**Hand-over after the visit: mobile manipulator for radiator cores**

The customer overhauls large copper radiators and builds its own workshop equipment. Its new lines have no crane. It wants a floor-running machine, worked by one person, that grips an upright core by its two faces, lifts it, turns it and carries it along the line. It will build two a year.

**Load**
- Cores are up to 1,560 mm square and 50 to 350 mm thick. Most weigh 250 kg; the rated load is 500 kg.
- Lopsided cores put up to 1,500 N m on the turning axis.
- The fins stand a mean pressure of 0.15 N/mm².
- The grip must hold at least twice the load. A power failure or one failed supply line must not drop a core, and nobody may be able to release one that hangs.

**Motion**
- Stands hold the core with its lower edge 300 mm above the floor. Raise that edge to 1,000 mm, the 700 mm in 10 s.
- Half a turn either way in 20 s.
- Travel is straight, at 0.4 to 0.6 m/s.
- About 20 cores a shift, indoors and dry.

**Fit**
- The gangway is 1,800 mm wide and the door 2,500 mm high, passed with the load carrier down.
- Under the core, the 700 mm nearest the machine is free.
- A guide channel lies on the floor, 36 mm wide inside with walls 30 mm high. Its centre line is 75 mm left of the core's mid-plane, looking forward.
- At most 1,400 kg empty, and 800 kg under any wheel with the load on.
- People will step on the wheel covers: allow 1,000 N.
- Supply is 400 V three-phase, 16 A.

**Workshop**

Steel fabrication and general machining. Its gear hobber cuts only straight-faced gears, and large plates have to be deburred by hand.

**Design reasoning**

### Where the load sits
A 1,560 mm core held at its middle has its centre far in front of any mast. If the wheels stopped at the mast, the centre would hang about 1.4 m ahead of them: 500 × 1.4 = 700 kg m. Even 1,400 kg centred 0.4 m behind those wheels gives only 560 kg m, so a counterbalanced truck tips.

I therefore run the chassis under the core, into the free 700 mm. The front wheels stand 1,610 mm from the rear face and the core's centre at 2,012, so the load's lever is 402 mm. The load tips with 201 kg m. The machine, estimated at 1,140 kg with its centre 0.9 m behind those wheels, resists with about 1,030.

The wheelbase is 1,270 mm, so the load puts 500 × 1,672 / 1,270 = 658 kg on the front axle. With half the machine's mass added, which is more than its real share there, a front wheel carries about 615 kg. A lopsided core's 1,500 N m over the 1.18 m track can add 130 kg, which makes 745. The wheels are rated for 850.

### Chassis and travel
The side members are 80 × 140 × 5 box section in S355. A front wheel's 7.3 kN at 1.135 m from the mast bends one to about 112 MPa. Wheels stand outside the 1,000 mm chassis under 3 mm guards. A step in the middle of the 285 mm top, spread over an equal width, gives 167 MPa in S235.

The machine only runs straight, so it has no steering. Two 35 mm rollers hang 75 mm left of centre in the channel. A 0.55 kW motor and 30:1 worm gearbox turn a through axle with two 200 mm wheels: 1,400 / 30 × π × 0.2 = 29 m/min, or 0.49 m/s. Rated torque is 83 N m, or 830 N at the tread; 1,640 kg at 3% rolling resistance needs 480 N. A spring-applied brake holds the machine.

### Lifting 1,500 mm under a 2,500 mm door
Small cores sit low: a 500 mm core on its stand has its centre at 550 mm, while a full-size one raised to 1,000 has it at 1,780. I let the turning axis run from 500 to 2,000 mm, the lowest 30 as a reserve. A direct ram with that 1,500 mm of stroke would stand over 3 m tall when extended, a far more slender column. I use one central ram of 750 mm stroke with two leaf chains over its head, so the carriage moves twice as far. The fixed mast is 2,170 mm high.

With a 60 mm bore, one bar lifts 14.4 kg. The empty carriage needs about 44 bar and 500 kg adds 35, so 79 bar. The lift's relief valve opens at 90 bar, when the ram pushes 25.4 kN. Treated as a free column 1,835 mm long, the 50 mm ram buckles at 47 kN. Each chain then pulls 6.35 kN and breaks at 49.

The load's moment about the chains is 4.9 kN × 1.474 m = 7.2 kN m. Clamp and arms bring it to nearly 10. Roller pairs 330 mm apart turn that into about 15 kN a roller, against a static rating of 34. This load lies 24.5 mm from the upright's web. Spread over 100 mm of track, it bends the 18 mm wall to 68 MPa.

### Turning and staying put
A spur gear could be cut in-house, but it would need a brake to hold 1,500 N m without power. A single-start worm with a 4.8° lead holds itself, and a counterbalance valve backs it up. The throated bronze rim is bought, because the hobber can't cut it.

At 56:1 and about 40% efficiency, 1,500 N m takes 67 N m from the hydraulic motor, which gives 93 at 140 bar. The crossed roller ring sees about 8.7 kN m. Twice that over its 227.5 mm roller circle, plus the weight, makes 85 kN against a static 173.

### Gripping soft fins
Pivoted tongs would meet a 50 mm and a 350 mm core at different angles. Sliding arms stay parallel, and the pads swivel slightly to follow the arms' spring. The opening runs from 14 to 414 mm.

Each arm has a 50/25 cylinder pulling 1,473 mm² × 14 N/mm² = 20.6 kN. The pad sits 1.23 m out from slides whose end reactions are about 384 mm apart, if the sliding bars stay straight. At a friction of 0.1 the slides take 8 kN, which leaves 12.5 kN at the pad. Two pads at 0.6 hold 15 kN, three times the load; at 0.4 barely twice.

When the core lies flat, the lower pad carries 12.5 + 4.9 = 17.4 kN. Over 141,600 mm² of rubber that is 0.12 N/mm². Slides without friction would make it 25.5 kN and 0.18. The 17.4 kN bends the arm where it narrows to 110 mm: 11.9 kN m between walls 77 mm apart gives 175 MPa in S355, before counting top and bottom.

The two T-shaped sliding bars behind each arm, in 42CrMo4, work harder. They take 17.4 × 1.23 = 21.4 kN m together. If they bear over their whole length, each bends with about 8.2 kN m beside the arm's foot. Bars 50 mm deep, with 11,200 mm³, would see 730 MPa there, above their yield of about 650. The rails have no height to spare between grip cylinders and chassis, so the bars grow from front to back: at 65 mm they have 20,300 mm³ and see about 405 MPa. An upright core at full grip gives about 290. At the foot's first screw holes only 14,900 mm³ are left, which makes about 580 and 420. Rails and slots are as much deeper, and the arms 15 mm shorter, so that the core comes no further forward.

### Oil, hoses and wires
Lifting at 0.1 m/s takes 8.5 l/min, or 1.1 kW at 79 bar. A 2.2 kW motor also covers the few seconds of gripping at 140 bar. The pump runs only while a motion is called for, roughly 20 minutes a shift, so the tank has no cooler.

Four hoses go up to a spring reel on the mast and on to the carriage. There they lie over a saddle of 36 mm radius, which respects their least bend radius of 35. A two-passage union feeds the turning clamp. A burst valve sits in the lift cylinder's port and a check valve on each grip cylinder.

A safety controller reads the lift pressure. The jaws open only with both release buttons held and, once a core has been gripped, only after the lift pressure has fallen as it does when a core lands. On the ram's own stop it would fall too, so a third height sensor, on the deck, sees the lower carriage bar about 30 mm above that point. It ends the lowering there and keeps the jaws locked.

### Making two a year
Most pieces are sawn or laser-cut steel, welded and painted with their seats masked. The edges of guards and other large plates are dressed by hand together with the welds. Shafts, hub and cylinder parts are turned. The clamp plate, worm housing, arm noses and pads are sand castings with 1 to 2° of draft and 3 mm of stock on machined faces. Patterns are a lot of work for two machines; I accept that for shapes that would otherwise be many small welded plates. Motors, gearbox, bearings, chains, grip cylinders, valves, reel and switchgear are bought.

### Assembly and service
1. Weld chassis, body and mast; fit running gear and guards.
2. Stand the lift cylinder in the mast, lower the carriage in from above, and add the chains.
3. Build up the rotator: set the worm's mesh, then ream and dowel its housing. Hang it on the carriage by standard fork hooks.
4. Add clamp, arms, power pack, cabinet, hoses and covers, and proof-load.

The rear cover draws off backward. Ring and worm are greased from outside, and a lid on the gear case shows the wheel's teeth.

### Check against the brief
- **500 kg:** not yet shown. At full grip the sliding bars see about 580 MPa at the screw holes with the core flat and 420 with it upright, against a yield of about 650, before counting notches, fatigue or slides with less friction. They need more section there, worked out before release; to be tested.
- **Core thickness 50 to 350 mm:** met, 14 to 414.
- **Fin pressure:** the limit is 0.15 N/mm² as a mean. Full-size cores meet it upright, with 0.146 at most. Flat, they see 0.12 at a slide friction of 0.1 but too much below 0.04, so that friction must be measured and the grip pressure capped to suit; cores smaller than the pad need the grip pressure turned down.
- **Grip of twice the load:** at a friction of 0.6, three times at 140 bar and 2.5 times at the least pressure that allows a lift. To be tested, as the sliding bars bend and the friction may be lower; under 0.48, that least pressure must rise.
- **No drop:** valves provided; to be tested at commissioning.
- **No release while hanging:** met at the ram's stop with the third height sensor, but missed where the arms come down on a bench: the pressure falls there too, though the core still hangs. A sensor that feels the core's weight at the pads must be added. At the very bottom of the stroke the ram rests on its stop and the pressure falls as if the core had landed, so one held at its middle could be released clear of its stand if less than 400 mm high, and over bare floor if less than 1,000. The sensor stops the carriage at an axis height of about 530 and keeps the jaws locked from there down. At 94 mm/s, even 0.2 s to stop takes only 19 of the 30 mm left. Cores that would land lower, which on the stand are those under 460 mm high, need a higher stand, which the customer has yet to agree to, and jaws shut on nothing need a trestle under the arms before they open.
- **Lower edge 300 to 1,000 mm:** met for cores from 460 mm high; it reaches 1,220, and 700 mm takes 7 s of the 10 allowed.
- **Half turn:** met, 14 s of the 20, at 12.6°/s.
- **1,500 N m:** met by the drive, with 67 of its 93 N m. On a flat core this moment shifts the pressure toward the pads' edges, to about 0.3 N/mm²; to be tested, with wider pads if the fins don't stand it.
- **Travel speed:** met, 0.49 m/s, between 0.4 and 0.6.
- **20 cores a shift:** oil temperature to be tested.
- **Gangway:** met, 1,587 mm of 1,800 over the screw heads.
- **Door:** met, about 2,270 mm of 2,500 with the cable plugged in.
- **Free space under the core:** met, 588 mm of 700 used.
- **Channel:** met; the 35 mm rollers fit its 36 and reach 12 mm below the tops of its walls.
- **Mass and wheel load:** estimated at 1,140 kg of 1,400 and, with the most lopsided core, 745 kg of 800; to be weighed.
- **Step on a guard:** met, 167 MPa under 1,000 N, against a yield of 235.
- **Supply:** met, about 6 A for both motors at 400 V on a 16 A inlet.
- **Two a year:** suits the chosen processes.

Weak spots remain. The mesh stands 35 mm from the chains. Behind the 10.7 mm slots of stock mesh ISO 13857 asks for 100, which would stop a hand but not every finger. I have it welded with slots of 7.5 mm, for which the standard asks 20 mm of distance, at some cost to the view forward; whether it keeps those 20 mm under a leaning hand is to be tested. Above the top cross wire its upright wires still end free for 69 mm, and a finger can part them where the sheaves pass at full lift; one more cross wire must tie them along the top edge before the machine is used. A flat core can't be lowered below an axis height of about 1,130 mm. Arms pressed down hard on a landed core could raise the front wheels, so lowering stops when the lift pressure falls.

design.py (build123d, millimetres) builds the pieces and their assembly, and ends with product, the parts list, where each made piece names the folder of its shop programs. Its other words: bodies: what moves as one, the first standing still; joins: how the copies of a body hold; joints: a tree, each at 0 in the pose drawn; stops: copies that meet at the end of a range; loops: pins that close a linkage; couples: gears, screws, belts and cables; rolls: how it runs on the floor; cables: drawn only; order: each copy with the way it comes from, and how far; show: about six seconds of the product at work; along: threaded on before the wire is fixed; carries: the load of its use; yearly: how many are made in a year; spec: the ratings, loads, sizes and flows of such a product; drives: what moves each axis; tools: tool points with their payload; unit: two parts of one bought reducer or screw; tolerances: datums, sizes and fits that matter, by piece. Part 1 of 8:

FILE: design.py
"""Mobile radiator core manipulator: a straddle chassis, a single-stage mast and a rotating sliding-arm clamp.

x runs across the machine, y forward from the chassis' rear face, z up from the floor.
"""

import math
from functools import cache

from build123d import *


# Chassis
CHASSIS_W, CHASSIS_L = 1000, 1785
DECK_Z, DECK_T, DECK_END = 205, 8, 550
MEMBER_W, MEMBER_H, MEMBER_T, MEMBER_R, MEMBER_CAP = 80, 140, 5, 10, 5
MEMBER_Z = DECK_Z - DECK_T - MEMBER_H / 2
MEMBER_IN = CHASSIS_W / 2 - MEMBER_W
VENT_D = 6  # lets the hot air out of a welded box
BUMPER_T, BUMPER_R, BUMPER_LEG = 6, 10, 110
MAST_Y = 475
CROSS_Y = (155, MAST_Y, CHASSIS_L - MEMBER_W / 2)
OUTRIGGER, OUTRIGGER_Z = 25, 153
OUTRIGGER_Y = [190 + 520 * k for k in range(4)]

# Wheel guards
GUARD_IN, GUARD_OUT, GUARD_T = CHASSIS_W / 2 + 1, 789, 3
GUARD_REAR, GUARD_STEP, GUARD_FRONT = 112, 792, 1820
GUARD_FOOT, GUARD_LOW, GUARD_HIGH = 35, 220, 340
GUARD_CHEEK_T, GUARD_PLAY = 6, 2  # a guard lies on its cheek, bears a person's step there, and slides off outward
GUARD_SLOT = (560, 261, 60, 44)  # way in for the travel motor's cables
GUARD_CABLE_Y = GUARD_SLOT[0]
LOW_GUARD = [(GUARD_REAR, GUARD_FOOT), (GUARD_REAR, GUARD_LOW), (GUARD_FRONT, GUARD_LOW), (GUARD_FRONT, GUARD_FOOT)]
HIGH_GUARD = [(GUARD_REAR, GUARD_FOOT), (GUARD_REAR, GUARD_HIGH), (GUARD_STEP, GUARD_HIGH), (GUARD_STEP, GUARD_LOW), *LOW_GUARD[2:]]

# Running gear, under the guards
AXLE_Z, REAR_AXLE_Y, FRONT_AXLE_Y = 100, 340, 1610
AXLE_D, AXLE_END, AXLE_HOLE, KEY_L = 30, 740, 40, 40
PAD_L, PAD_H, PAD_T = 160, 80, 20
WHEEL_X, DRIVE_HUB_D, DRIVE_HUB_L = 590, 90, 38  # the wheels' middle; the driven hubs stand 11 clear of the bearings
TAPER_BUSH_D, TAPER_BUSH_ANGLE, TAPER_BUSH_SCREW = 57, 4, (9.5, 16)  # taper bush 1615
AXLE_COLLAR_D, AXLE_COLLAR_L, COLLAR_PIN, COLLAR_PIN_SEAT = 50, 16, 8, 7.97  # the shoulder to which the gearbox's sleeve is clamped
GEARBOX_X, GEARBOX_W, GEARBOX_CENTRES, GEARBOX_RATIO = 684, 102, 63, 30
GEARBOX_FLANGE, GEARBOX_BACK, GEARBOX_BOLTS = 95, 72, 95
AXLE_KEYS_X = (-WHEEL_X, WHEEL_X, GEARBOX_X)
END_WASHER_D, END_WASHER_T = 40, 6
TORQUE_T, TORQUE_Z, TORQUE_LUG_T = 8, 194, 12
TRACK_X, TRACK_REACH, TRACK_LUG_W, TRACK_LUG_T, TRACK_STUD = -75, 65, 50, 20, 16  # two rollers keep the machine in a guide channel on the line's floor

# Body and covers
SIDE_X, SIDE_T, SIDE_REAR, SIDE_FRONT, SIDE_KNEE, SIDE_TOP, SIDE_R = 330, 10, 18, 430, 1048, 1250, 50
SLOPE, SLOPE_L = 42, 310
COVER_Y, COVER_T, COVER_W, COVER_KNEE, COVER_SEAM = 20, 2, 658, 1035, 507
COVER_TOP = COVER_KNEE + SLOPE_L * math.sin(math.radians(SLOPE))
COVER_END, COVER_LIP = 385, 13  # the cover's top runs on under the mesh and ends in a lip
WINDOW_TOP, WINDOW_R, WINDOW_GAP = 662, 15, 3
STRIP_SCREW_Z, COVER_SCREW_Z, SLOPE_SCREW_S = (307, 412), (645, 907), (75, 250)
COVER_RAIL_W, COVER_RAIL_T, COVER_RAIL_Z, SLOPE_RAIL_S = 25, 8, (215, 1010), (30, 290)
HANDLE_Z, HANDLE_PITCH = 985, 120
KNOB_X, KNOB_S, KNOB_HOLE, KNOB_DROP, KNOB_SCREW = (-237, -87), 182, (48, 84), 50, 26
VALVE_BRACKET_W, VALVE_BRACKET_T = 130, 6
DIAL_AT, DIAL_HOLE, DIAL_FLANGE, DIAL_BOLTS = (130, 990), 64, 85, 75  # the grip's gauge, EN 837-1 size 63, in the left side plate below its knob
HOSE_SLOT, CABLE_SLOT, LINER_T = (357, 1020, 74, 56), (320, 305, 60, 44), 2

# Mast
UPRIGHT_D, UPRIGHT_W, UPRIGHT_T, MAST_TOP = 150, 60, 18, 2170
MAST_REAR = MAST_Y - UPRIGHT_D / 2
CROSSBAR_L, CROSSBAR_H, CROSSBAR_D, CROSSBAR_T, CROSSBAR_Z = 688, 100, 40, 5, 2070
TIE_Y, TIE_Z, TIE_W, TIE_SCREW_X, TIE_SCREW_Y = 355, 900, 50, 30, 368
MESH_WIRE, MESH_CROSS_WIRE, MESH_PITCH, MESH_RISE, MESH_WIRES, MESH_ROWS = 2, 2.5, 9.5, 76.2, 68, 10  # slots 7.5 wide keep fingers off the chains
MESH_FOOT, MESH_FIRST_ROW, MESH_TOP = round(COVER_TOP) + 4, 1260, 2015
POST_D, POST_L, MESH_BAR_T = 25, 30, 6
MESH_BAR_X, MESH_SCREW_Z = 31.5 * MESH_PITCH, (1296, 1520, 1745, 1998)
MESH_POSTS = [(s * MESH_BAR_X, z) for z in MESH_SCREW_Z for s in (-1, 1)]
SENSOR_Z, SENSOR_SCREW_Y = (1248, 1610), (478, 508)
SENSOR_BLOCK_X, SENSOR_BLOCK_H = 410, 30  # a third sensor on the deck sees the lower carriage bar shortly before the ram meets its stop
FLAG_X, FLAG_W, FLAG_T, FLAG_L = 348, 30, 5, 530  # longer than the mast's two sensors are apart, so that one of them sees it up to full lift
CLIP_Z, CLIP_Y = (1090, 1430, 1680), 437
INLET_X, INLET_SCREWS, INLET_TILT = 310, ((-25, -36), (25, 36)), 20
REEL_Y, REEL_Z, REEL_D, REEL_HOSE_R = 352, 1843, 294, 126
REEL_SHELLS, REEL_SHOULDERS, REEL_SEAM_R = (394, 452, 514), (16, 24), 7  # x of the two shells' ends; their outer and their meeting edges
REEL_BACK, REEL_BACK_D, REEL_DOME = (370, 388), 276, 12
REEL_WALL, REEL_MOUTH = 3, (40, 85)  # the hoses leave forward: the mouth's middle above level, and its half angle
REEL_BRACKET_T, REEL_SCREWS = 10, [(a, b) for a in (-36, 36) for b in (-62, 62)]

# Lift: the carriage moves twice as far as the ram
LIFT_DOWN, LIFT_UP = 1000, 500
RAM_D, BARREL_D, BARREL_BORE = 50, 70, 60
BASE_D, BASE_H, BASE_SPIGOT, BASE_PILOT, BASE_PORT_Z = 90, 50, 10, 30, 25
BASE_FLANGE, BASE_FLANGE_T, BASE_BOLTS, BASE_BOLT_ANGLE = 130, 9, 110, 60
OIL_WAY, OIL_WAY_L, PORT_WAY, PORT_FACE, PORT_FACE_R, SENSE_WAY = 16, 43, 10, 27, 42, 6
PISTON_H, PISTON_SOCKET, PISTON_SEAT, SEAL_WASHER_T = 45, 6, 18, 1.5
PISTON_Z = DECK_Z + BASE_H + BASE_SPIGOT + LIFT_DOWN / 2
GLAND_D, GLAND_SPIGOT, GLAND_H, GLAND_BOLTS, GLAND_SCREWS = 92, 30, 30, 76, 6
GLAND_Z = PISTON_Z + PISTON_H + LIFT_UP / 2 + GLAND_SPIGOT
SEAL_GROOVE, WIPER_GROOVE, RING_GROOVE = (50, 10, 18), (58, 23, 28), (56, -14, -10.6)  # diameter, from, to
WIPER_LAND, WIPER_H = 55.5, 8  # the wiper's lip stands out through the land above its groove
SEAL_LEAD, SEAL_MOUTH = 15, 63  # angle and width of the cones that lead the piston's seal into collar and barrel
COLLAR_H, COLLAR_SOCKET, COLLAR_RELIEF, BREATHER_Z = 55, 10, 62, -38
BARREL_L = GLAND_Z - COLLAR_H + COLLAR_SOCKET - DECK_Z - BASE_H
CROSSHEAD_Z, CROSSHEAD_W, CROSSHEAD_D, CROSSHEAD_H, CROSSHEAD_SOCKET, CROSSHEAD_SCREW_Z = 1640, 96, 70, 235, 45, 35
CROSSHEAD_WINDOW, CROSSHEAD_R = (72, 75, 223), 10.5
PIN_SCREW_X = (CROSSHEAD_W + CROSSHEAD_WINDOW[0]) / 4
RAM_L = CROSSHEAD_Z + CROSSHEAD_SOCKET - (PISTON_Z + PISTON_H - PISTON_SOCKET)
SHEAVE_Z, SHEAVE_D, SHEAVE_W, SHEAVE_GROOVE, SHEAVE_PIN = 1790, 130, 35, 23, 25
CHAIN_X, CHAIN_R, CHAIN_T, CHAIN_W = 18, 63, 14, 20
ANCHOR_T, ANCHOR_HEAD, ANCHOR_H, ANCHOR_STUD, ANCHOR_PIN_Z, ANCHOR_SET = 20, 28, 36, 55, 28.5, 14
ANCHOR_SLOT, ANCHOR_SLOTS, ANCHOR_FLOOR = 5.2, (-3.7, 3.7), 18  # for the two plate packs of an inner link of leaf chain BL534, ISO 4347
CHAIN_PITCH, CHAIN_PLATE_H, CHAIN_PACK = 15.875, 15, 4.8  # laced 3 x 4; a pack is two plates
CHAIN_PIN, CHAIN_PIN_L, CHAIN_PIN_HEAD, CHAIN_PIN_HOLE, ANCHOR_PIN = 5.96, 32, (10, 2), 28.8, 6  # the chain's own pin, locked by a split pin
ANCHOR_BLOCK_Z, ANCHOR_BLOCK_W, ANCHOR_BLOCK_D, ANCHOR_RING, ANCHOR_EYE = 1250, 100, 34, 90, 70.6

# Carriage, ISO 2328 class 2
CARRIAGE_W, CARRIAGE_TOP, CARRIAGE_H, CARRIAGE_FACE = 880, 1620, 407, 588
BAR_H, BAR_T, LIP_T, LIP_H, NOTCH_W = 140, 30, 16, 13, 21
BAR_REAR = CARRIAGE_FACE - BAR_T
BRACKET_X, BRACKET_T, BRACKET_REAR, BRACKET_END = 264, 20, 430, 55
ROLLER_D, ROLLER_W, ROLLER_BORE, ROLLER_SHOULDER = UPRIGHT_D - 2 * UPRIGHT_T - 1, 39, 80, 3
ROLLER_SEAT = ROLLER_BORE - 0.02  # N6 for a 3208, whose outer ring turns under the load
ROLLERS = ((MAST_Y - 0.5, 1280), (MAST_Y + 0.5, 1610))  # the load leans the lower pair back and the upper pair forward
STUB_D, STUB_SHOULDER, STUB_L, ROLLER_BEARING_W, THRUST_STEM, THRUST_HOLE = 40, 7, 42, 30.2, 15, 14
THRUST_SHIM, THRUST_PLAY = 1, 0.5  # the shims are chosen to suit the welded mast
HOSE_BLOCK_X, HOSE_BLOCK_Y, HOSE_BLOCK_Z, HOSE_BLOCK_L, HOSE_BLOCK_D, HOSE_BLOCK_H = CARRIAGE_W / 2, BAR_REAR, 1583, 110, 80, 42
HOSE_MID, HOSE_PITCH, HOSE_PORT_Y, HOSE_SCREW_Y = HOSE_BLOCK_X + HOSE_BLOCK_L / 2, 27, 574, (602, 625)
HOSE_PORT_X = [HOSE_MID + HOSE_PITCH * (k - 1.5) for k in range(4)]
HOSE_D = 12  # DN6, with a least bend radius of 35
SADDLE_R, SADDLE_T, SADDLE_W, SADDLE_WRAP = 36, 4, 140, 140  # the hoses lie over a saddle as the carriage rises past the reel
SADDLE_Y, SADDLE_Z = HOSE_PORT_Y - HOSE_D / 2 - SADDLE_R, 1660
SADDLE_LEG_W, SADDLE_LAP, SADDLE_LEAN, SADDLE_BEND_R = 60, 50, 20, 8  # its leg laps on the back of the upper bar
G14, G38, PIPE_PITCH = 13.2, 16.7, 1.337  # ports G1/4 and G3/8

# Rotator
ROTATOR_Z, TURN = 1500, -3
PLATE_W, PLATE_T, PLATE_FOOT = 700, 25, -330
PLATE_HEAD = [(PLATE_W / 2, 60, 70), (235, 125, 70), (205, 262, 90)]  # shoulder, neck and crown: x, height and radius
SLEW_CLOCK = 15  # the angle of the outer race's first screw
SLEW_SEAT, PLATE_RECESS, UNION_SEAT = (295.05, 4), (236, 6), (130.05, 8)  # diameter and depth
PLATE_FACE, PLATE_ARCH = CARRIAGE_FACE + PLATE_T, (260, -280)
HOOK_X, HOOK_W, HOOK_H, HOOK_D, HOOK_FINGER, HOOK_PLAY, HOOK_SCREWS, JACK_Z = 320, 60, 40, 29, 12, 0.5, ((-18, 22), (18, 22)), 11
UPPER_HOOK_X = 175
LUG_D = 20
MODULE, WHEEL_TEETH, WHEEL_D, WHEEL_W, WHEEL_Y, WHEEL_BOLTS, BACKLASH = 5, 56, 294, 40, 675, 236, 0.6
WORM_PITCH_D, WORM_L, WORM_SHOULDER, WORM_JOURNAL, WORM_NECK, WORM_END, WORM_KEY_Z = 60, 90, 92, 113, 240, 285, 263
WORM_LEAD = math.pi * MODULE
LEAD_ANGLE = math.degrees(math.atan(MODULE / WORM_PITCH_D))
WORM_RISE = (MODULE * WHEEL_TEETH + WORM_PITCH_D) / 2
THROAT_R, GAP_R = WORM_PITCH_D / 2 - MODULE, WORM_PITCH_D / 2 + 1.25 * MODULE  # the wheel's tips and roots curve round the worm's axis
HUB_D, HUB_L, HUB_BORE, HUB_SPIGOT, HUB_FLANGE, HUB_FLANGE_T = 210, 106, 140, 12, 260, 15
DOWEL_D, DOWEL_SEAT, DOWEL_DEPTH, DOWEL_ANGLE, WHEEL_SCREWS, WHEEL_DOWEL_ANGLE = 10, 9.97, 20, 15, 8, 67.5
CAST_STOCK, DRAFT = 3, 2  # on the machined faces of castings; degrees
HOUSING_L, HOUSING_R, HOUSING_D, HOUSING_ARC = 270, 55, 105, 150  # length, barrel, the gear cover's ledge above the plate, room for the wheel
HOUSING_SKIRT, HOUSING_LEDGE, HOUSING_FOOT, HOUSING_FOOT_T, HOUSING_FOOT_R = -65, -12, 84, 20, 36  # heights from the worm's axis; the foot's thickness and corners
HOUSING_BOLTS, FOOT_BOLTS, FOOT_SEAT = [(s * 118, -52) for s in (-1, 1)], [(s * 100, 70) for s in (-1, 1)], 24
HOUSING_ROOM, HOUSING_CORE, HOUSING_BOSS = (78, 160), 64, (74, 40, 57)  # the grease room round the worm, the cored bore; the boss on top: length, width, height
HOUSING_DOWELS, HOUSING_DOWEL_D, HOUSING_DOWEL_SEAT = [(s * 66, 72) for s in (-1, 1)], 8, 7.97  # they keep the worm's centre distance
CASE_SCREWS = [(s * 98, -41) for s in (-1, 1)]
CAP_D, CAP_T, CAP_BOLTS, CAP_RECESS = 106, 14, 90, 4
CAP_SHIM = 0.5  # chosen at assembly to leave the worm 0.05 of end play
ADAPTER_L, ADAPTER_D, ADAPTER_SWELL, ADAPTER_BLEND, ADAPTER_EDGE = 210, 140, (80, 130), 70, 8
ADAPTER_BORE, ADAPTER_FLAT, ADAPTER_GRIP, ADAPTER_WELL = 45, 50, 94, 15  # the clamp swings past the flat; four screws lie in wells under the motor
ORBITAL_PILOT, ORBITAL_BOLTS, ORBITAL_PAD = 82.55, 106.4, (55, 43, 58)  # SAE A two-bolt flange; the port pad's place, height and screws
COUPLING_D, COUPLING_L, COUPLING_BORE, COUPLING_KEYWAY = 40, 96, 25, 15.8
CASE_R, CASE_T, CASE_OPEN = 156, 3, 48.5
CASE_WINDOW, CASE_LID, CASE_LID_SCREW = (18, 20, 88), (26, 10, 98), 22  # on the left: half angle, from and to above the plate; the screws' angle
GREASE_ANGLES, GREASE_STEM, GREASE_HOLE, GREASE_L = (210, 330), 8, 10, 25  # two extensions bring the slewing ring's nipples out through the band
SIGHT_X, SIGHT_D, SIGHT_PITCH, SIGHT_L, SIGHT_COLLAR, SIGHT_RING_T = 32, 24, 1.5, 14, 29, 2  # a plug DIN 908 over the worm's thread
CAM_R, CAM_D, CAM_T, CAM_GAP, PROBE_D, PROBE_L = 180, 40, 8, 4, 18, 60  # a sensor sees a cam within 6 degrees of upright
UNION_BOLTS, UNION_NOSE, UNION_FLATS, UNION_PORTS = 108, 60, 50, ((-16, -45), (16, -45))
UNION_OUTLETS = [(a, b) for a in (-12, 12) for b in (-13, 13)]

# Clamp; heights are taken from the rotator's axis
FRAME_Y, FRAME_W, FRAME_H, FRAME_T = 750, 800, 560, 25
RAIL_Y = FRAME_Y + FRAME_T
RAIL_H, RAIL_D, RAIL_Z, RAIL_SCREW_X = 140, 85, 210, (-372, -340, -25, 25, 340, 372)
RAIL_SINK = (17.5, 16)  # the screws' heads lie sunk between the slots
SLOT_OFFSET, SLOT_FLOOR, SLOT_HEAD, SLOT_LIP, SLOT_NECK, SLIDE_PLAY = 35, 22, 50.4, 20, 28, 0.15
RAIL_NIPPLES = ((0, -1), (345, 1))  # x and side; the inner one stands beyond the travel of the rod's clevis
GUIDE_BAR, GUIDE_D, GUIDE_X, GUIDE_STEP = 50, 65, (-358, 238), 2.5  # width over the head, depth from front to back
GUIDE_Z = (RAIL_Z + SLOT_OFFSET, SLOT_OFFSET - RAIL_Z)
END_T, END_D, END_WAIST, END_REAR, END_R = 10, 120, 55, 8, 9
POST_X, POST_W, POST_H, POST_T = 356, 84, 596, 44  # the frame's two round posts
POST_THREAD = 25  # depth for the rails' screws
BEAM_H, SPINE_W, SPINE_R, FRAME_FLARE, FRAME_EDGE = 290, 150, 50, 80, 28  # its beam flares into the posts and into a spine behind the rails
DISH_T, DISH_R, DISH_BLEND, HUB_RECESS = FRAME_T + CAST_STOCK, (225, 315), 200, HUB_D + 4  # its back is dished round the rotator
CAM_Y = RAIL_Y - DISH_T
STRIP_T, STRIP_SINK, STRIP_END, STRIP_R = 2.5, 1, 10, 3  # PTFE-faced strips lie in beds on the guide bars, whose ends take their drag
STRIP_STAND, STRIP_X = STRIP_T - STRIP_SINK, (GUIDE_X[0] + STRIP_END, GUIDE_X[1] - STRIP_END)
FOOT_Y = RAIL_Y + SLOT_FLOOR + SLIDE_PLAY + STRIP_STAND + GUIDE_D
FOOT_X, FOOT_T, FOOT_EDGE, FOOT_SCREW_X = (48, 225), 40, 25, (66, 113, 160, 207)
ARM_Y = FOOT_Y + FOOT_T
ARM_L, ARM_H, ARM_IN, ARM_ROOT, ARM_TAPER, ARM_FLARE, ARM_FLARE_L = 1227, 110, 84, 101, 2, 160, (465, 275)
CHEEK_T, FLANGE_T, FLANGE_R = 8, 10, 30
TIP_L, TIP_T, TIP_EDGE = 140, 13, 10  # the arm's round nose runs down on to the pad: length, thickness at its end, edge radius
TIP_WALL, TIP_HOLLOW = 10, (100, 6)  # it is hollow toward the pad: the hollow's reach and edge radius
CORE_SIZE, CORE_T, CORE_Y, CORE_HEADER = 1560, 94, 2012, 45
JAW_SHUT, JAW_OPEN = 40, 160  # the pads close to 14, so that the arms can spring on a core of 50
PIVOT_X, PIVOT_Y, PIVOT_D, PIVOT_HOLE = 114, 2050, 20, 20.3
PIVOT_FLAT = 8  # from the pin's axis; it keys the pin in the lower flange
JAW_PAD_L, JAW_PAD_H, JAW_PAD_R, JAW_PAD_T, JAW_PAD_CROWN, JAW_PAD_EDGE, RUBBER_T = 720, 210, 85, 10, 23, 8, 10
EAR_R, EAR_ROOT, EAR_GAP, EAR_WINDOW = 20, 60, 1, 84  # the pad's ear reaches into the arm through a window in the inner cheek
GRIP_Y, GRIP_Z, ROD_PIN_X = 816, 100, 130
CLEVIS_T, CLEVIS_R, CLEVIS_HEEL, CLEVIS_PLAY = 12, 25, 65, 0.5  # two lugs carry each of the cylinders' pins in double shear
PIN_HEAD, PIN_HEAD_T, PIN_END, KEEPER_R, KEEPER_ANGLE = 50, 5, 3, 19, 30  # two screws through its head keep a pin from turning and from falling out

# Tank and power pack
TANK_X, TANK_Y, TANK_W, TANK_D, TANK_FLOOR, TANK_TOP, TANK_T = -15, 162, 474, 300, 253, 545, 3
TANK_FOOT, TANK_FOOT_HOLES = 45, (28, 132)
RIM_W, RIM_T, LID_T = 25, 6, 8
GASKET_FREE, GASKET_T = 2.5, 2  # as cut, and under the lid
DRAIN_AT, DRAIN_BOSS = (-40, -115), (30, 15)  # under the floor
LID_Z = TANK_TOP + RIM_T + GASKET_T + LID_T
LID_SCREWS = [(a * (TANK_W / 2 - 13), b * (TANK_D / 2 - 13)) for a in (-1, 0, 1) for b in (-1, 1)]
LEVEL_X, LEVEL_Z, LEVEL_PITCH = -208, 440, 127
PUMP_AT, FILLER_AT, FILTER_AT, MANIFOLD_AT = (-70, 200), (-190, 75), (80, 72), (150, 206)
PUMP_SEAT = 95.03  # centres the motor's spigot from above and the bell housing's from below
FILLER_BOLTS, FILTER_BOLTS, MANIFOLD_SIZE, MANIFOLD_SCREWS = 73, 88, (100, 164, 80), ((-40, -72), (40, 72))
STATIONS, VALVE_SCREWS = (-50, 0, 50), [(a, b) for a in (-20.25, 20.25) for b in (-15.5, 15.5)]  # ISO 4401 size 03

# Control cabinet
CABINET_X, CABINET_Y, CABINET_Z, CABINET_W, CABINET_H, CABINET_D, CABINET_T = SIDE_X + SIDE_T, 32, 431, 400, 600, 250, 2
CABINET_MID, CABINET_TOP, CABINET_BACK = CABINET_X + CABINET_W / 2, CABINET_Z + CABINET_H, CABINET_Y + CABINET_D
CABINET_FRONT, DOOR_D = 57, 18
OPENING_W, OPENING_H, CABINET_LIP = 356, 550, 16  # a lip stands round the opening, inside the door's rim
DOOR_SEAL_W, DOOR_SEAL_H = 12, 7  # the lip squeezes it to 5
LOOM_D, EARTH_D, TIE_STAND, TIE_PAD = 8, 5, 13, 19  # the wires across the hinge, held off the walls by ties
EARTH_AT, DOOR_EARTH_AT = (150, 480), (620, 490)
CABINET_BOLTS = [(y, z) for y in (100, 200) for z in (480, 950)]
HINGE_X, HINGE_Y, HINGE_HOLE, HINGE_LUG, HINGE_LUG_T, HINGE_SEAT = 730, 43, 4.3, 10, 4, 3.98
LOCK_X, LOCK_Z, ISOLATOR_AT = 373, (539, 904), (416, 611)
BUTTONS_AT = [(410, 170), (510, 170), (560, 170), (610, 170), (660, 170), (610, 225), (660, 225)]
MOTOR_STOP_AT, STOP_AT, BUTTON_HOLE, BUTTON_NOTCH = (460, 170), (525, 230), 22.3, (3.4, 12.9)  # hole and key notch to IEC 60947-5-1
RELEASE_X, RELEASE_Z = (385, 695), 995  # a button for each hand on the far wall, over 260 apart to ISO 13851
GLANDS_AT = [(x, y) for y in (175, 220) for x in (385, 425, 465)] + [(505, 220)]
PANEL_W, PANEL_H, PANEL_T, PANEL_Z, PANEL_POSTS = 350, 500, 4, 712, [(a, b) for a in (-155, 155) for b in (-230, 230)]
PANEL_Y = CABINET_BACK - CABINET_T - POST_L - PANEL_T
DIN_Z, DIN_L, DIN_SCREW_X = (895, 765, 560), 320, (-150, 150)
BOARD_AT, BOARD_SIZE, BOARD_HOLES, BOARD_STANDOFF = (540, 660), (130, 76), [(a, b) for a in (-60, 60) for b in (-33, 33)], 10
BOARD_T, BOARD_COLUMNS, BOARD_ROW = 2, [13.5 * (k - 3.5) for k in range(8)], 31  # its thickness, and two rows of terminals

SIDES = (1, -1)  # right, left
UP, DOWN, RIGHT, LEFT, FRONT, REAR = (0, 0, 1), (0, 0, -1), (1, 0, 0), (-1, 0, 0), (0, 1, 0), (0, -1, 0)
ON, UNDER, CUT = (Align.CENTER, Align.CENTER, Align.MIN), (Align.CENTER, Align.CENTER, Align.MAX), Mode.SUBTRACT
PITCH = {3: 0.5, 4: 0.7, 5: 0.8, 6: 1, 8: 1.25, 10: 1.5, 12: 1.75, 14: 2, 16: 2, G14: PIPE_PITCH, G38: PIPE_PITCH}
TAP_DRILL = {3: 2.5, 4: 3.3, 5: 4.2, 6: 5, 8: 6.8, 10: 8.5, 12: 10.2, 14: 12, 16: 14, G14: 11.8, G38: 15.3}
LEAD_IN = 1
THREAD = {6: 14, 8: 19, 10: 22, 12: 24, 16: 32, G14: 14, G38: 14}  # depth of a blind thread
CLEAR = {3: 3.4, 4: 4.5, 5: 5.5, 6: 6.6, 8: 9, 10: 11, 12: 13.5, 16: 17.5}


# ---------------------------------------------------------------- features


def place(x, y, z, up=UP, along=None):
    """A place whose z points "up" and whose x points "along"."""
    return Plane(origin=(x, y, z), z_dir=up, x_dir=along or (FRONT if up[0] else RIGHT)).location


def polar(d, count, start=0):
    return [(d / 2 * math.cos(a), d / 2 * math.sin(a)) for a in (math.radians(start + 360 * k / count) for k in range(count))]


def slab(x0, x1, y0, y1, r=0, mode=Mode.ADD):
    with Locations(((x0 + x1) / 2, (y0 + y1) / 2)):
        RectangleRounded(abs(x1 - x0), abs(y1 - y0), r, mode=mode) if r else Rectangle(abs(x1 - x0), abs(y1 - y0), mode=mode)


def block(x0, x1, y0, y1, z0, z1, mode=Mode.ADD):
    with Locations(((x0 + x1) / 2, (y0 + y1) / 2, (z0 + z1) / 2)):
        Box(abs(x1 - x0), abs(y1 - y0), abs(z1 - z0), mode=mode)


def rod(d, z0, z1, mode=Mode.ADD):
    with Locations((0, 0, (z0 + z1) / 2)):
        Cylinder(d / 2, abs(z1 - z0), mode=mode)


def hexagon(af, z0, z1, mode=Mode.ADD):
    with BuildPart() as prism:
        with BuildSketch(Plane.XY.offset(z0)):
            RegularPolygon(af / 2, 6, major_radius=False)
        extrude(amount=z1 - z0)
    add(prism.part, mode=mode)


def holes(d, points):
    with Locations(*points):
        Circle(d / 2, mode=CUT)


def drilled(d, depth):
    """A blind hole along -z that ends in the drill's point."""
    rod(d, -depth, 0, CUT)
    with Locations((0, 0, -depth)):
        Cone(0, d / 2, 0.3 * d, align=UNDER, mode=CUT)


def tapped(d, depth=None):
    """A blind thread along -z, drilled three pitches deeper."""
    depth = depth or THREAD[d]
    rod(d, -depth, 0, CUT)
    drilled(TAP_DRILL[d], depth + math.ceil(3 * PITCH[d]))


def lead_in(d):
    """The chamfer at the mouth of a bore that runs along -z."""
    Cone(d / 2, d / 2 + LEAD_IN, LEAD_IN, align=UNDER, mode=CUT)


def groove(root, crest, z0, z1):
    with BuildPart() as ring:
        rod(crest + 1, z0, z1)
        rod(root, z0, z1, CUT)
    add(ring.part, mode=CUT)


def keyway(z, d, length):
    """A closed seat for an 8 x 7 key to DIN 6885, on the +x side of a shaft."""
    with BuildPart() as seat:
        with BuildSketch(Plane(origin=(d / 2 - 4, 0, z), x_dir=UP, z_dir=RIGHT)):
            SlotOverall(length, 8)
        extrude(amount=5)
    add(seat.part, mode=CUT)


def rims(part, *circles):
    """The round edges about z that have these (diameter, height)."""
    found = part.edges().filter_by(GeomType.CIRCLE)
    return [e for e in found for d, z in circles if abs(2 * e.radius - d) < 0.06 and (e.arc_center - Vector(0, 0, z)).length < 0.01]


def corners(sketch, *points):
    return [v for v in sketch.vertices() for p in points if math.dist((v.X, v.Y), p) < 0.01]


def folded(outside, t, r):
    """The section of a sheet folded through the points of one face; the metal lies right of the way they run."""
    ways = [(Vector(b) - Vector(a)).normalized() for a, b in zip(outside, outside[1:])]
    normals = [Vector(w.Y, -w.X) for w in ways]
    inside = [tuple(Vector(p) + (m + n) * (t / (1 + m.dot(n))))[:2] for p, m, n in zip(outside, [normals[0], *normals], [*normals, normals[-1]])]
    with BuildSketch() as section:
        Polygon(*inside, *outside[::-1], align=None)
        for a, b, out, inn in zip(ways, ways[1:], outside[1:], inside[1:]):
            convex = a.cross(b).Z < 0
            fillet(corners(section, out), r + t * convex)
            fillet(corners(section, inn), r + t * (not convex))
    return section.sketch


def double_d(d, flats):
    with BuildSketch() as section:
        Circle(d / 2)
        Rectangle(flats, 2 * d, mode=Mode.INTERSECT)
    return section.sketch


def box_section(w, h, wall, r):
    with BuildSketch() as section:
        RectangleRounded(w, h, r)
        RectangleRounded(w - 2 * wall, h - 2 * wall, r - wall, mode=CUT)
    return section.sketch


def on_slope(x, s, above=0):
    """A place on the sloping cover, s up from its knee."""
    return Pos(0, COVER_Y, COVER_KNEE) * Rot(SLOPE, 0, 0) * Pos(x, s, above)


# ---------------------------------------------------------------- catalogue parts

# Flanged bearing unit UCFL206
AXLE_UNIT_A = 148  # length of the flange
AXLE_UNIT_W = 80  # width of the flange
AXLE_UNIT_E = 117  # bolt spacing
AXLE_UNIT_HOLE = 16  # bolt hole
AXLE_UNIT_G = 14  # flange thickness
AXLE_UNIT_HUB = 31  # height of the housing
AXLE_UNIT_I = 18  # height of the bearing's middle
AXLE_UNIT_BORE = 30  # shaft diameter
AXLE_UNIT_SEAT = 62  # ball seat of the insert
AXLE_UNIT_B = 38.1  # inner ring's length
AXLE_UNIT_SHORT = 15.9  # inner ring from the middle to its short end
AXLE_UNIT_BO = 19  # insert's outer ring width
AXLE_UNIT_RIM = 39.7  # inner ring's outside
AXLE_UNIT_GRUB = 6  # two grub screws, 120 degrees apart
AXLE_UNIT_KEY = 3  # hexagon key for them
AXLE_UNIT_END = 5  # grub screws from the long end


def make_axle_unit_housing():
    with BuildPart() as housing:
        with BuildSketch():
            Circle(AXLE_UNIT_W / 2)
            with Locations((-AXLE_UNIT_E / 2, 0), (AXLE_UNIT_E / 2, 0)):
                Circle((AXLE_UNIT_A - AXLE_UNIT_E) / 2)
            make_hull()
        extrude(amount=AXLE_UNIT_G)
        fillet(housing.edges().group_by(Axis.Z)[-1], 1.5)
        with Locations((0, 0, AXLE_UNIT_G)):
            Cone(AXLE_UNIT_W / 2 - 2, 0.46 * AXLE_UNIT_W, AXLE_UNIT_HUB - AXLE_UNIT_G, align=(Align.CENTER, Align.CENTER, Align.MIN))
        with Locations(Pos(0, 0, (AXLE_UNIT_G + AXLE_UNIT_HUB) / 2 + 1) * Rot(0, 0, -50) * Rot(0, 90, 0)):  # the grease nipple
            Cylinder(3.5, AXLE_UNIT_W / 2 + 4, align=(Align.CENTER, Align.CENTER, Align.MIN))
            Cylinder(2.2, AXLE_UNIT_W / 2 + 8, align=(Align.CENTER, Align.CENTER, Align.MIN))
        with Locations((0, 0, AXLE_UNIT_I)):
            Sphere(AXLE_UNIT_SEAT / 2 + 0.05, mode=Mode.SUBTRACT)  # the insert swivels in this seat
        with Locations((0, 0, AXLE_UNIT_I / 2)):
            Box(AXLE_UNIT_SEAT + 0.1, AXLE_UNIT_BO + 0.6, AXLE_UNIT_I, mode=Mode.SUBTRACT)  # the insert goes in here, turned on edge
        Cylinder(0.43 * AXLE_UNIT_W, 0.7 * AXLE_UNIT_G, mode=Mode.SUBTRACT)  # the back is hollow
        with Locations((-AXLE_UNIT_E / 2, 0), (AXLE_UNIT_E / 2, 0)):
            Cylinder(AXLE_UNIT_HOLE / 2, 3 * AXLE_UNIT_G, mode=Mode.SUBTRACT)
    return housing.part


def make_axle_unit_outer_ring():
    with BuildPart() as ring:
        Sphere(AXLE_UNIT_SEAT / 2)
        Cylinder(AXLE_UNIT_SEAT, AXLE_UNIT_BO, mode=Mode.INTERSECT)
        Cylinder(AXLE_UNIT_RIM / 2 + 0.05, AXLE_UNIT_BO, mode=Mode.SUBTRACT)
        with Locations((0, 0, -AXLE_UNIT_BO / 2), (0, 0, AXLE_UNIT_BO / 2)):
            Cylinder(0.2 * AXLE_UNIT_RIM + 0.3 * AXLE_UNIT_SEAT, 2.4, mode=Mode.SUBTRACT)  # the seals lie a little deep
    return Pos(0, 0, AXLE_UNIT_I) * ring.part


def make_axle_unit_inner_ring():
    with BuildPart() as ring:
        Cylinder(AXLE_UNIT_RIM / 2, AXLE_UNIT_B, align=(Align.CENTER, Align.CENTER, Align.MIN))
        chamfer(ring.edges().filter_by(GeomType.CIRCLE), 0.6)
        Cylinder(AXLE_UNIT_BORE / 2, 3 * AXLE_UNIT_B, mode=Mode.SUBTRACT)
        for turn in (-100, 20):
            side = Pos(0, 0, AXLE_UNIT_B - AXLE_UNIT_END) * Rot(0, 0, turn) * Pos(AXLE_UNIT_RIM / 2, 0, 0) * Rot(0, 90, 0)
            with Locations(side):
                Cylinder(AXLE_UNIT_GRUB / 2, 1.6, mode=Mode.SUBTRACT)  # a grub screw, just under the surface
            with BuildSketch(Plane(side)):
                RegularPolygon(AXLE_UNIT_KEY / math.sqrt(3), 6)
            extrude(amount=-3, mode=Mode.SUBTRACT)
    return Pos(0, 0, AXLE_UNIT_I - AXLE_UNIT_SHORT) * ring.part


# Polyurethane wheel 200 x 50
IDLER_D = 200  # diameter over the tread
IDLER_W = 50  # tread width
IDLER_HUB = 60  # hub length over the bearings' inner rings
IDLER_BORE = 25  # bearings' bore, for the axle
IDLER_SEAT = 52  # bearings' outside diameter
IDLER_WIDE = 15  # width of one bearing
IDLER_BOSS = 62  # hub diameter
IDLER_RIM = 178  # diameter under the tread
IDLER_WALL = 6.8  # thickness of web, ribs and rim
IDLER_RIBS = 6  # ribs a side


def make_idler_centre():
    inside = IDLER_RIM / 2 - IDLER_WALL
    with BuildPart() as centre:
        with Locations((0, 0, IDLER_HUB / 2)):
            Cylinder(IDLER_RIM / 2, IDLER_W)
            Cylinder(inside, IDLER_W, mode=Mode.SUBTRACT)
            Cylinder(inside + 0.1, IDLER_WALL)  # web
            if IDLER_RIBS:
                with PolarLocations((inside + IDLER_BOSS / 2) / 2, IDLER_RIBS):
                    Box(inside - IDLER_BOSS / 2 + 2, IDLER_WALL * 0.8, IDLER_W * 0.7)
            Cylinder(IDLER_BOSS / 2, IDLER_HUB - 1)
            Cylinder(IDLER_SEAT / 2 - 2, IDLER_HUB, mode=Mode.SUBTRACT)
        with Locations((0, 0, (0.5 + IDLER_WIDE) / 2), (0, 0, IDLER_HUB - (0.5 + IDLER_WIDE) / 2)):
            Cylinder(IDLER_SEAT / 2, IDLER_WIDE + 0.5, mode=Mode.SUBTRACT)  # bearing seats
    return centre.part


def make_idler_tread():
    with BuildPart() as tread:
        with Locations((0, 0, IDLER_HUB / 2)):
            Cylinder(IDLER_D / 2, IDLER_W)
            fillet(tread.edges(), 3)
            Cylinder(IDLER_RIM / 2, IDLER_W, mode=Mode.SUBTRACT)
    return tread.part


def make_idler_bearings():
    with BuildPart() as bearings:
        with Locations((0, 0, IDLER_HUB / 2)):
            Cylinder(IDLER_BORE / 2 + 2.5, IDLER_HUB)  # inner rings and the spacer tube between them
        with Locations((0, 0, 0.5 + IDLER_WIDE / 2), (0, 0, IDLER_HUB - 0.5 - IDLER_WIDE / 2)):
            Cylinder(IDLER_SEAT / 2, IDLER_WIDE - 0.6)
            Cylinder(IDLER_SEAT / 2 - 2.5, IDLER_WIDE, mode=Mode.SUBTRACT)
            Cylinder(IDLER_SEAT / 2 - 2.4, IDLER_WIDE - 2)  # shields, set back between the rings
            Cylinder(IDLER_BORE / 2 + 2.5, IDLER_WIDE)
        with Locations((0, 0, IDLER_HUB / 2)):
            Cylinder(IDLER_BORE / 2, IDLER_HUB, mode=Mode.SUBTRACT)
    return bearings.part


# Travel motor, IEC 80 B14
TRAVEL_MOTOR_P = 120  # flange diameter
TRAVEL_MOTOR_LA = 12  # flange thickness
TRAVEL_MOTOR_BOLTS = 100  # bolt circle M, four holes at 45 degrees
TRAVEL_MOTOR_HOLE = 6  # thread of the holes in B14, clear hole in B5
TRAVEL_MOTOR_N = 80  # spigot diameter j6
TRAVEL_MOTOR_T = 3  # spigot height
TRAVEL_MOTOR_NECK = 120  # diameter behind the flange
TRAVEL_MOTOR_D = 19  # shaft diameter
TRAVEL_MOTOR_E = 40  # shaft length from the flange's face
TRAVEL_MOTOR_F = 6  # key width
TRAVEL_MOTOR_GA = 21.5  # shaft's underside to the key's top
TRAVEL_MOTOR_KEY = 30  # key length
TRAVEL_MOTOR_TAP = 6  # centre thread in the shaft's end
TRAVEL_MOTOR_AC = 156  # housing diameter over the fins
TRAVEL_MOTOR_LB = 237  # length behind the flange's face
TRAVEL_MOTOR_AD = 124  # axis to the top of the terminal box
TRAVEL_MOTOR_BOX = 98  # terminal box width and length


def make_travel_motor_housing():
    front, back = -0.19 * TRAVEL_MOTOR_AC - TRAVEL_MOTOR_LA, -TRAVEL_MOTOR_LB + 0.4 * TRAVEL_MOTOR_AC  # the finned part
    with BuildPart() as housing:
        with BuildSketch(Plane.XY.offset(front)):
            Circle(TRAVEL_MOTOR_AC * 0.44)
            with PolarLocations(TRAVEL_MOTOR_AC * 0.45, 36):
                Rectangle(TRAVEL_MOTOR_AC * 0.1, TRAVEL_MOTOR_AC * 0.018)
            Circle(TRAVEL_MOTOR_AC / 2, mode=Mode.INTERSECT)
        extrude(amount=back - front)
        with Locations((0, 0, front)):
            Cylinder(TRAVEL_MOTOR_AC * 0.48, TRAVEL_MOTOR_AC * 0.12, align=(Align.CENTER, Align.CENTER, Align.MAX))  # front shield
            Cylinder(TRAVEL_MOTOR_NECK / 2, -front, align=(Align.CENTER, Align.CENTER, Align.MIN))
        with Locations((0, 0, -TRAVEL_MOTOR_LA / 2)):
            Cylinder(TRAVEL_MOTOR_P / 2, TRAVEL_MOTOR_LA)
        with Locations((0, 0, TRAVEL_MOTOR_T / 2)):
            Cylinder(TRAVEL_MOTOR_N / 2, TRAVEL_MOTOR_T)
        with PolarLocations(TRAVEL_MOTOR_BOLTS / 2, 4, 45):
            Cylinder(TRAVEL_MOTOR_HOLE / 2, 2 * TRAVEL_MOTOR_LA, mode=Mode.SUBTRACT)
        with Locations((0, TRAVEL_MOTOR_AD - 1, front - TRAVEL_MOTOR_BOX * 0.62)):
            Box(TRAVEL_MOTOR_BOX, TRAVEL_MOTOR_AD - TRAVEL_MOTOR_AC * 0.4, TRAVEL_MOTOR_BOX, align=(Align.CENTER, Align.MAX, Align.CENTER))  # terminal box
        with Locations((0, TRAVEL_MOTOR_AD - 4, front - TRAVEL_MOTOR_BOX * 0.62)):
            Box(TRAVEL_MOTOR_BOX + 4, 8, TRAVEL_MOTOR_BOX + 4)  # its lid
            with GridLocations(TRAVEL_MOTOR_BOX - 10, 0.1, 2, 1):
                with Locations((0, 4, TRAVEL_MOTOR_BOX / 2 - 5), (0, 4, 5 - TRAVEL_MOTOR_BOX / 2)):
                    Box(6, 2, 6, mode=Mode.SUBTRACT)  # screws, sunk
        with Locations(Location((TRAVEL_MOTOR_BOX / 2, (TRAVEL_MOTOR_AD + TRAVEL_MOTOR_AC / 2) / 2 - 4, front - TRAVEL_MOTOR_BOX * 0.62), (0, 90, 0))):
            Cylinder(TRAVEL_MOTOR_AD * 0.08, 6)  # cable entry, plugged
        Cylinder(TRAVEL_MOTOR_D / 2 + 0.1, 3 * TRAVEL_MOTOR_LB, mode=Mode.SUBTRACT)
        rod(TRAVEL_MOTOR_AC / 2 + 0.6, -TRAVEL_MOTOR_LB / 2 - 40.1, 40.1 - TRAVEL_MOTOR_LB / 2, CUT)  # the stator's bore
    return housing.part


def make_travel_motor_cowl():
    with BuildPart() as cowl:
        with Locations((0, 0, -TRAVEL_MOTOR_LB)):
            Cylinder(TRAVEL_MOTOR_AC / 2, TRAVEL_MOTOR_AC * 0.4, align=(Align.CENTER, Align.CENTER, Align.MIN))
        fillet(cowl.edges().group_by(Axis.Z)[0], TRAVEL_MOTOR_AC * 0.05)
        with Locations((0, 0, 3 - TRAVEL_MOTOR_LB)):
            Cylinder(TRAVEL_MOTOR_AC * 0.47, TRAVEL_MOTOR_AC, align=(Align.CENTER, Align.CENTER, Align.MIN), mode=Mode.SUBTRACT)
        with BuildSketch(Plane.XY.offset(-TRAVEL_MOTOR_LB)):
            for k in (0.36, 0.3, 0.24, 0.18, 0.12):
                Circle(TRAVEL_MOTOR_AC * (k + 0.018))
                Circle(TRAVEL_MOTOR_AC * (k - 0.018), mode=Mode.SUBTRACT)
            with PolarLocations(0, 3):
                Rectangle(TRAVEL_MOTOR_AC, TRAVEL_MOTOR_AC * 0.04, mode=Mode.SUBTRACT)  # spokes
        extrude(amount=4, mode=Mode.SUBTRACT)  # air grille
    return cowl.part


def make_travel_motor_shaft():
    with BuildPart() as shaft:
        with Locations((0, 0, TRAVEL_MOTOR_E)):
            Cylinder(TRAVEL_MOTOR_D / 2, TRAVEL_MOTOR_E + TRAVEL_MOTOR_LB - 0.1 * TRAVEL_MOTOR_AC, align=(Align.CENTER, Align.CENTER, Align.MAX))
        chamfer(shaft.edges().group_by(Axis.Z)[-1], TRAVEL_MOTOR_D * 0.05)
        with Locations((0, TRAVEL_MOTOR_GA - TRAVEL_MOTOR_D / 2, TRAVEL_MOTOR_E / 2)):
            Box(TRAVEL_MOTOR_F, TRAVEL_MOTOR_D / 2, TRAVEL_MOTOR_KEY, align=(Align.CENTER, Align.MAX, Align.CENTER))  # key
        with Locations((0, 0, TRAVEL_MOTOR_E)):
            Cylinder(TRAVEL_MOTOR_TAP / 2, 4 * TRAVEL_MOTOR_TAP, mode=Mode.SUBTRACT)
        rod(TRAVEL_MOTOR_AC / 2, -TRAVEL_MOTOR_LB / 2 - 40, 40 - TRAVEL_MOTOR_LB / 2)  # the cage rotor
        with Locations((0, 0, -TRAVEL_MOTOR_LB + 0.2 * TRAVEL_MOTOR_AC)):
            Cylinder(TRAVEL_MOTOR_AC * 0.1, TRAVEL_MOTOR_AC * 0.16)  # fan
            with PolarLocations(TRAVEL_MOTOR_AC * 0.22, 7):
                Box(TRAVEL_MOTOR_AC * 0.28, 3, TRAVEL_MOTOR_AC * 0.16)
    return shaft.part


# Spring-applied brake
BRAKE_OD = 87  # coil body's diameter
BRAKE_L = 42.3  # length from the mounting face
BRAKE_PCD = 72  # circle of the three mounting screws
BRAKE_HOLE = 4.3  # hole for a mounting screw
BRAKE_SLEEVE = 8  # diameter of the spacer sleeves round the screws
BRAKE_FLANGE = 6  # thickness of the steel flange on z = 0; 0 if the disc rubs on the machine's own face
BRAKE_DISC = 6  # friction disc's thickness
BRAKE_PLATE = 5  # armature plate's thickness
BRAKE_GAP = 0.2  # air gap when braked
BRAKE_BORE = 14  # hub's bore, H7
BRAKE_KEY = 5  # keyway's width
BRAKE_KH = 2.3  # keyway's depth in the hub
BRAKE_HUB = 24  # hub's outer diameter
BRAKE_HL = 18  # hub's length
BRAKE_WIRE = 1.6  # lead's outer diameter


def brake_helper(d, low, high):
    """Upright round bars where the three screws pass."""
    with BuildPart() as bars:
        with Locations(*[(BRAKE_PCD / 2 * math.cos(math.radians(a)), BRAKE_PCD / 2 * math.sin(math.radians(a)), (low + high) / 2) for a in (90, 210, 330)]):
            Cylinder(d / 2, high - low)
    return bars.part


def make_brake_body():
    low = BRAKE_FLANGE + BRAKE_DISC + BRAKE_PLATE + BRAKE_GAP
    with BuildPart() as body:
        with Locations((0, 0, (low + BRAKE_L) / 2)):
            Cylinder(BRAKE_OD / 2, BRAKE_L - low)
        chamfer(body.edges().group_by(Axis.Z)[-1], 0.01 * BRAKE_OD)
        with Locations((0, 0, BRAKE_L)):
            Cylinder(BRAKE_PCD * 0.36, 1.6, mode=Mode.SUBTRACT)  # shallow recess on the back
        add(brake_helper(BRAKE_SLEEVE, 0, low + 1))
        if BRAKE_FLANGE:
            with Locations((0, 0, BRAKE_FLANGE / 2)):
                Cylinder(BRAKE_OD / 2, BRAKE_FLANGE)
        with Locations((0, 0, BRAKE_L / 2)):
            Cylinder(BRAKE_HUB / 2 + 0.5, BRAKE_L, mode=Mode.SUBTRACT)
        add(brake_helper(BRAKE_HOLE, 0, BRAKE_L), mode=Mode.SUBTRACT)
        with Locations((0, -BRAKE_OD / 2, low + 0.3 * (BRAKE_L - low))):
            Box(2 * BRAKE_WIRE + 1, 6, BRAKE_WIRE + 1, mode=Mode.SUBTRACT)  # where the leads come out
    return body.part

def make_brake_plate():
    low = BRAKE_FLANGE + BRAKE_DISC
    with BuildPart() as plate:
        with Locations((0, 0, low + BRAKE_PLATE / 2)):
            Cylinder(BRAKE_OD / 2 - 0.5, BRAKE_PLATE)
            Cylinder(BRAKE_HUB / 2 + 0.5, BRAKE_PLATE, mode=Mode.SUBTRACT)
        add(brake_helper(BRAKE_SLEEVE + 0.4, low, low + BRAKE_PLATE), mode=Mode.SUBTRACT)  # it slides on the sleeves
    return plate.part


def make_brake_rotor():
    with BuildPart() as rotor:
        with Locations((0, 0, BRAKE_FLANGE + BRAKE_DISC / 2)):
            Cylinder((BRAKE_PCD - BRAKE_SLEEVE) / 2 - 1, BRAKE_DISC)
        with Locations((0, 0, BRAKE_FLANGE + BRAKE_HL / 2)):
            Cylinder(BRAKE_HUB / 2, BRAKE_HL)
            Cylinder(BRAKE_BORE / 2, BRAKE_HL, mode=Mode.SUBTRACT)
            Box(BRAKE_KEY, BRAKE_BORE / 2 + BRAKE_KH, BRAKE_HL, align=(Align.CENTER, Align.MIN, Align.CENTER), mode=Mode.SUBTRACT)
    return rotor.part


def make_brake_leads():
    low = BRAKE_FLANGE + BRAKE_DISC + BRAKE_PLATE + BRAKE_GAP
    with BuildPart() as leads:
        with Locations(*[Location((x, -BRAKE_OD / 2 - 6, low + 0.3 * (BRAKE_L - low)), (90, 0, 0)) for x in (-0.55 * BRAKE_WIRE, 0.55 * BRAKE_WIRE)]):
            Cylinder(BRAKE_WIRE / 2, 17.5)
    return leads.part


# Pump motor, IEC 90L B14
PUMP_MOTOR_P = 140  # flange diameter
PUMP_MOTOR_LA = 14  # flange thickness
PUMP_MOTOR_BOLTS = 115  # bolt circle M, four holes at 45 degrees
PUMP_MOTOR_HOLE = 8  # thread of the holes in B14, clear hole in B5
PUMP_MOTOR_N = 95  # spigot diameter j6
PUMP_MOTOR_T = 3  # spigot height
PUMP_MOTOR_NECK = 140  # diameter behind the flange
PUMP_MOTOR_D = 24  # shaft diameter
PUMP_MOTOR_E = 50  # shaft length from the flange's face
PUMP_MOTOR_F = 8  # key width
PUMP_MOTOR_GA = 27  # shaft's underside to the key's top
PUMP_MOTOR_KEY = 40  # key length
PUMP_MOTOR_TAP = 8  # centre thread in the shaft's end
PUMP_MOTOR_AC = 174  # housing diameter over the fins
PUMP_MOTOR_LB = 283  # length behind the flange's face
PUMP_MOTOR_AD = 134  # axis to the top of the terminal box
PUMP_MOTOR_BOX = 98  # terminal box width and length


def make_pump_motor_housing():
    front, back = -0.19 * PUMP_MOTOR_AC - PUMP_MOTOR_LA, -PUMP_MOTOR_LB + 0.4 * PUMP_MOTOR_AC  # the finned part
    with BuildPart() as housing:
        with BuildSketch(Plane.XY.offset(front)):
            Circle(PUMP_MOTOR_AC * 0.44)
            with PolarLocations(PUMP_MOTOR_AC * 0.45, 36):
                Rectangle(PUMP_MOTOR_AC * 0.1, PUMP_MOTOR_AC * 0.018)
            Circle(PUMP_MOTOR_AC / 2, mode=Mode.INTERSECT)
        extrude(amount=back - front)
        with Locations((0, 0, front)):
            Cylinder(PUMP_MOTOR_AC * 0.48, PUMP_MOTOR_AC * 0.12, align=(Align.CENTER, Align.CENTER, Align.MAX))  # front shield
            Cylinder(PUMP_MOTOR_NECK / 2, -front, align=(Align.CENTER, Align.CENTER, Align.MIN))
        with Locations((0, 0, -PUMP_MOTOR_LA / 2)):
            Cylinder(PUMP_MOTOR_P / 2, PUMP_MOTOR_LA)
        with Locations((0, 0, PUMP_MOTOR_T / 2)):
            Cylinder(PUMP_MOTOR_N / 2, PUMP_MOTOR_T)
        with PolarLocations(PUMP_MOTOR_BOLTS / 2, 4, 45):
            Cylinder(PUMP_MOTOR_HOLE / 2, 2 * PUMP_MOTOR_LA, mode=Mode.SUBTRACT)
        with Locations((0, PUMP_MOTOR_AD - 1, front - PUMP_MOTOR_BOX * 0.62)):
            Box(PUMP_MOTOR_BOX, PUMP_MOTOR_AD - PUMP_MOTOR_AC * 0.4, PUMP_MOTOR_BOX, align=(Align.CENTER, Align.MAX, Align.CENTER))  # terminal box
        with Locations((0, PUMP_MOTOR_AD - 4, front - PUMP_MOTOR_BOX * 0.62)):
            Box(PUMP_MOTOR_BOX + 4, 8, PUMP_MOTOR_BOX + 4)  # its lid
            with GridLocations(PUMP_MOTOR_BOX - 10, 0.1, 2, 1):
                with Locations((0, 4, PUMP_MOTOR_BOX / 2 - 5), (0, 4, 5 - PUMP_MOTOR_BOX / 2)):
                    Box(6, 2, 6, mode=Mode.SUBTRACT)  # screws, sunk
        with Locations(Location((PUMP_MOTOR_BOX / 2, (PUMP_MOTOR_AD + PUMP_MOTOR_AC / 2) / 2 - 4, front - PUMP_MOTOR_BOX * 0.62), (0, 90, 0))):
            Cylinder(PUMP_MOTOR_AD * 0.08, 6)  # cable entry, plugged
        Cylinder(PUMP_MOTOR_D / 2 + 0.1, 3 * PUMP_MOTOR_LB, mode=Mode.SUBTRACT)
        rod(PUMP_MOTOR_AC / 2 + 0.6, -PUMP_MOTOR_LB / 2 - 40.1, 40.1 - PUMP_MOTOR_LB / 2, CUT)  # the stator's bore
    return housing.part


def make_pump_motor_cowl():
    with BuildPart() as cowl:
        with Locations((0, 0, -PUMP_MOTOR_LB)):
            Cylinder(PUMP_MOTOR_AC / 2, PUMP_MOTOR_AC * 0.4, align=(Align.CENTER, Align.CENTER, Align.MIN))
        fillet(cowl.edges().group_by(Axis.Z)[0], PUMP_MOTOR_AC * 0.05)
        with Locations((0, 0, 3 - PUMP_MOTOR_LB)):
            Cylinder(PUMP_MOTOR_AC * 0.47, PUMP_MOTOR_AC, align=(Align.CENTER, Align.CENTER, Align.MIN), mode=Mode.SUBTRACT)
        with BuildSketch(Plane.XY.offset(-PUMP_MOTOR_LB)):
            for k in (0.36, 0.3, 0.24, 0.18, 0.12):
                Circle(PUMP_MOTOR_AC * (k + 0.018))
                Circle(PUMP_MOTOR_AC * (k - 0.018), mode=Mode.SUBTRACT)
            with PolarLocations(0, 3):
                Rectangle(PUMP_MOTOR_AC, PUMP_MOTOR_AC * 0.04, mode=Mode.SUBTRACT)  # spokes
        extrude(amount=4, mode=Mode.SUBTRACT)  # air grille
    return cowl.part
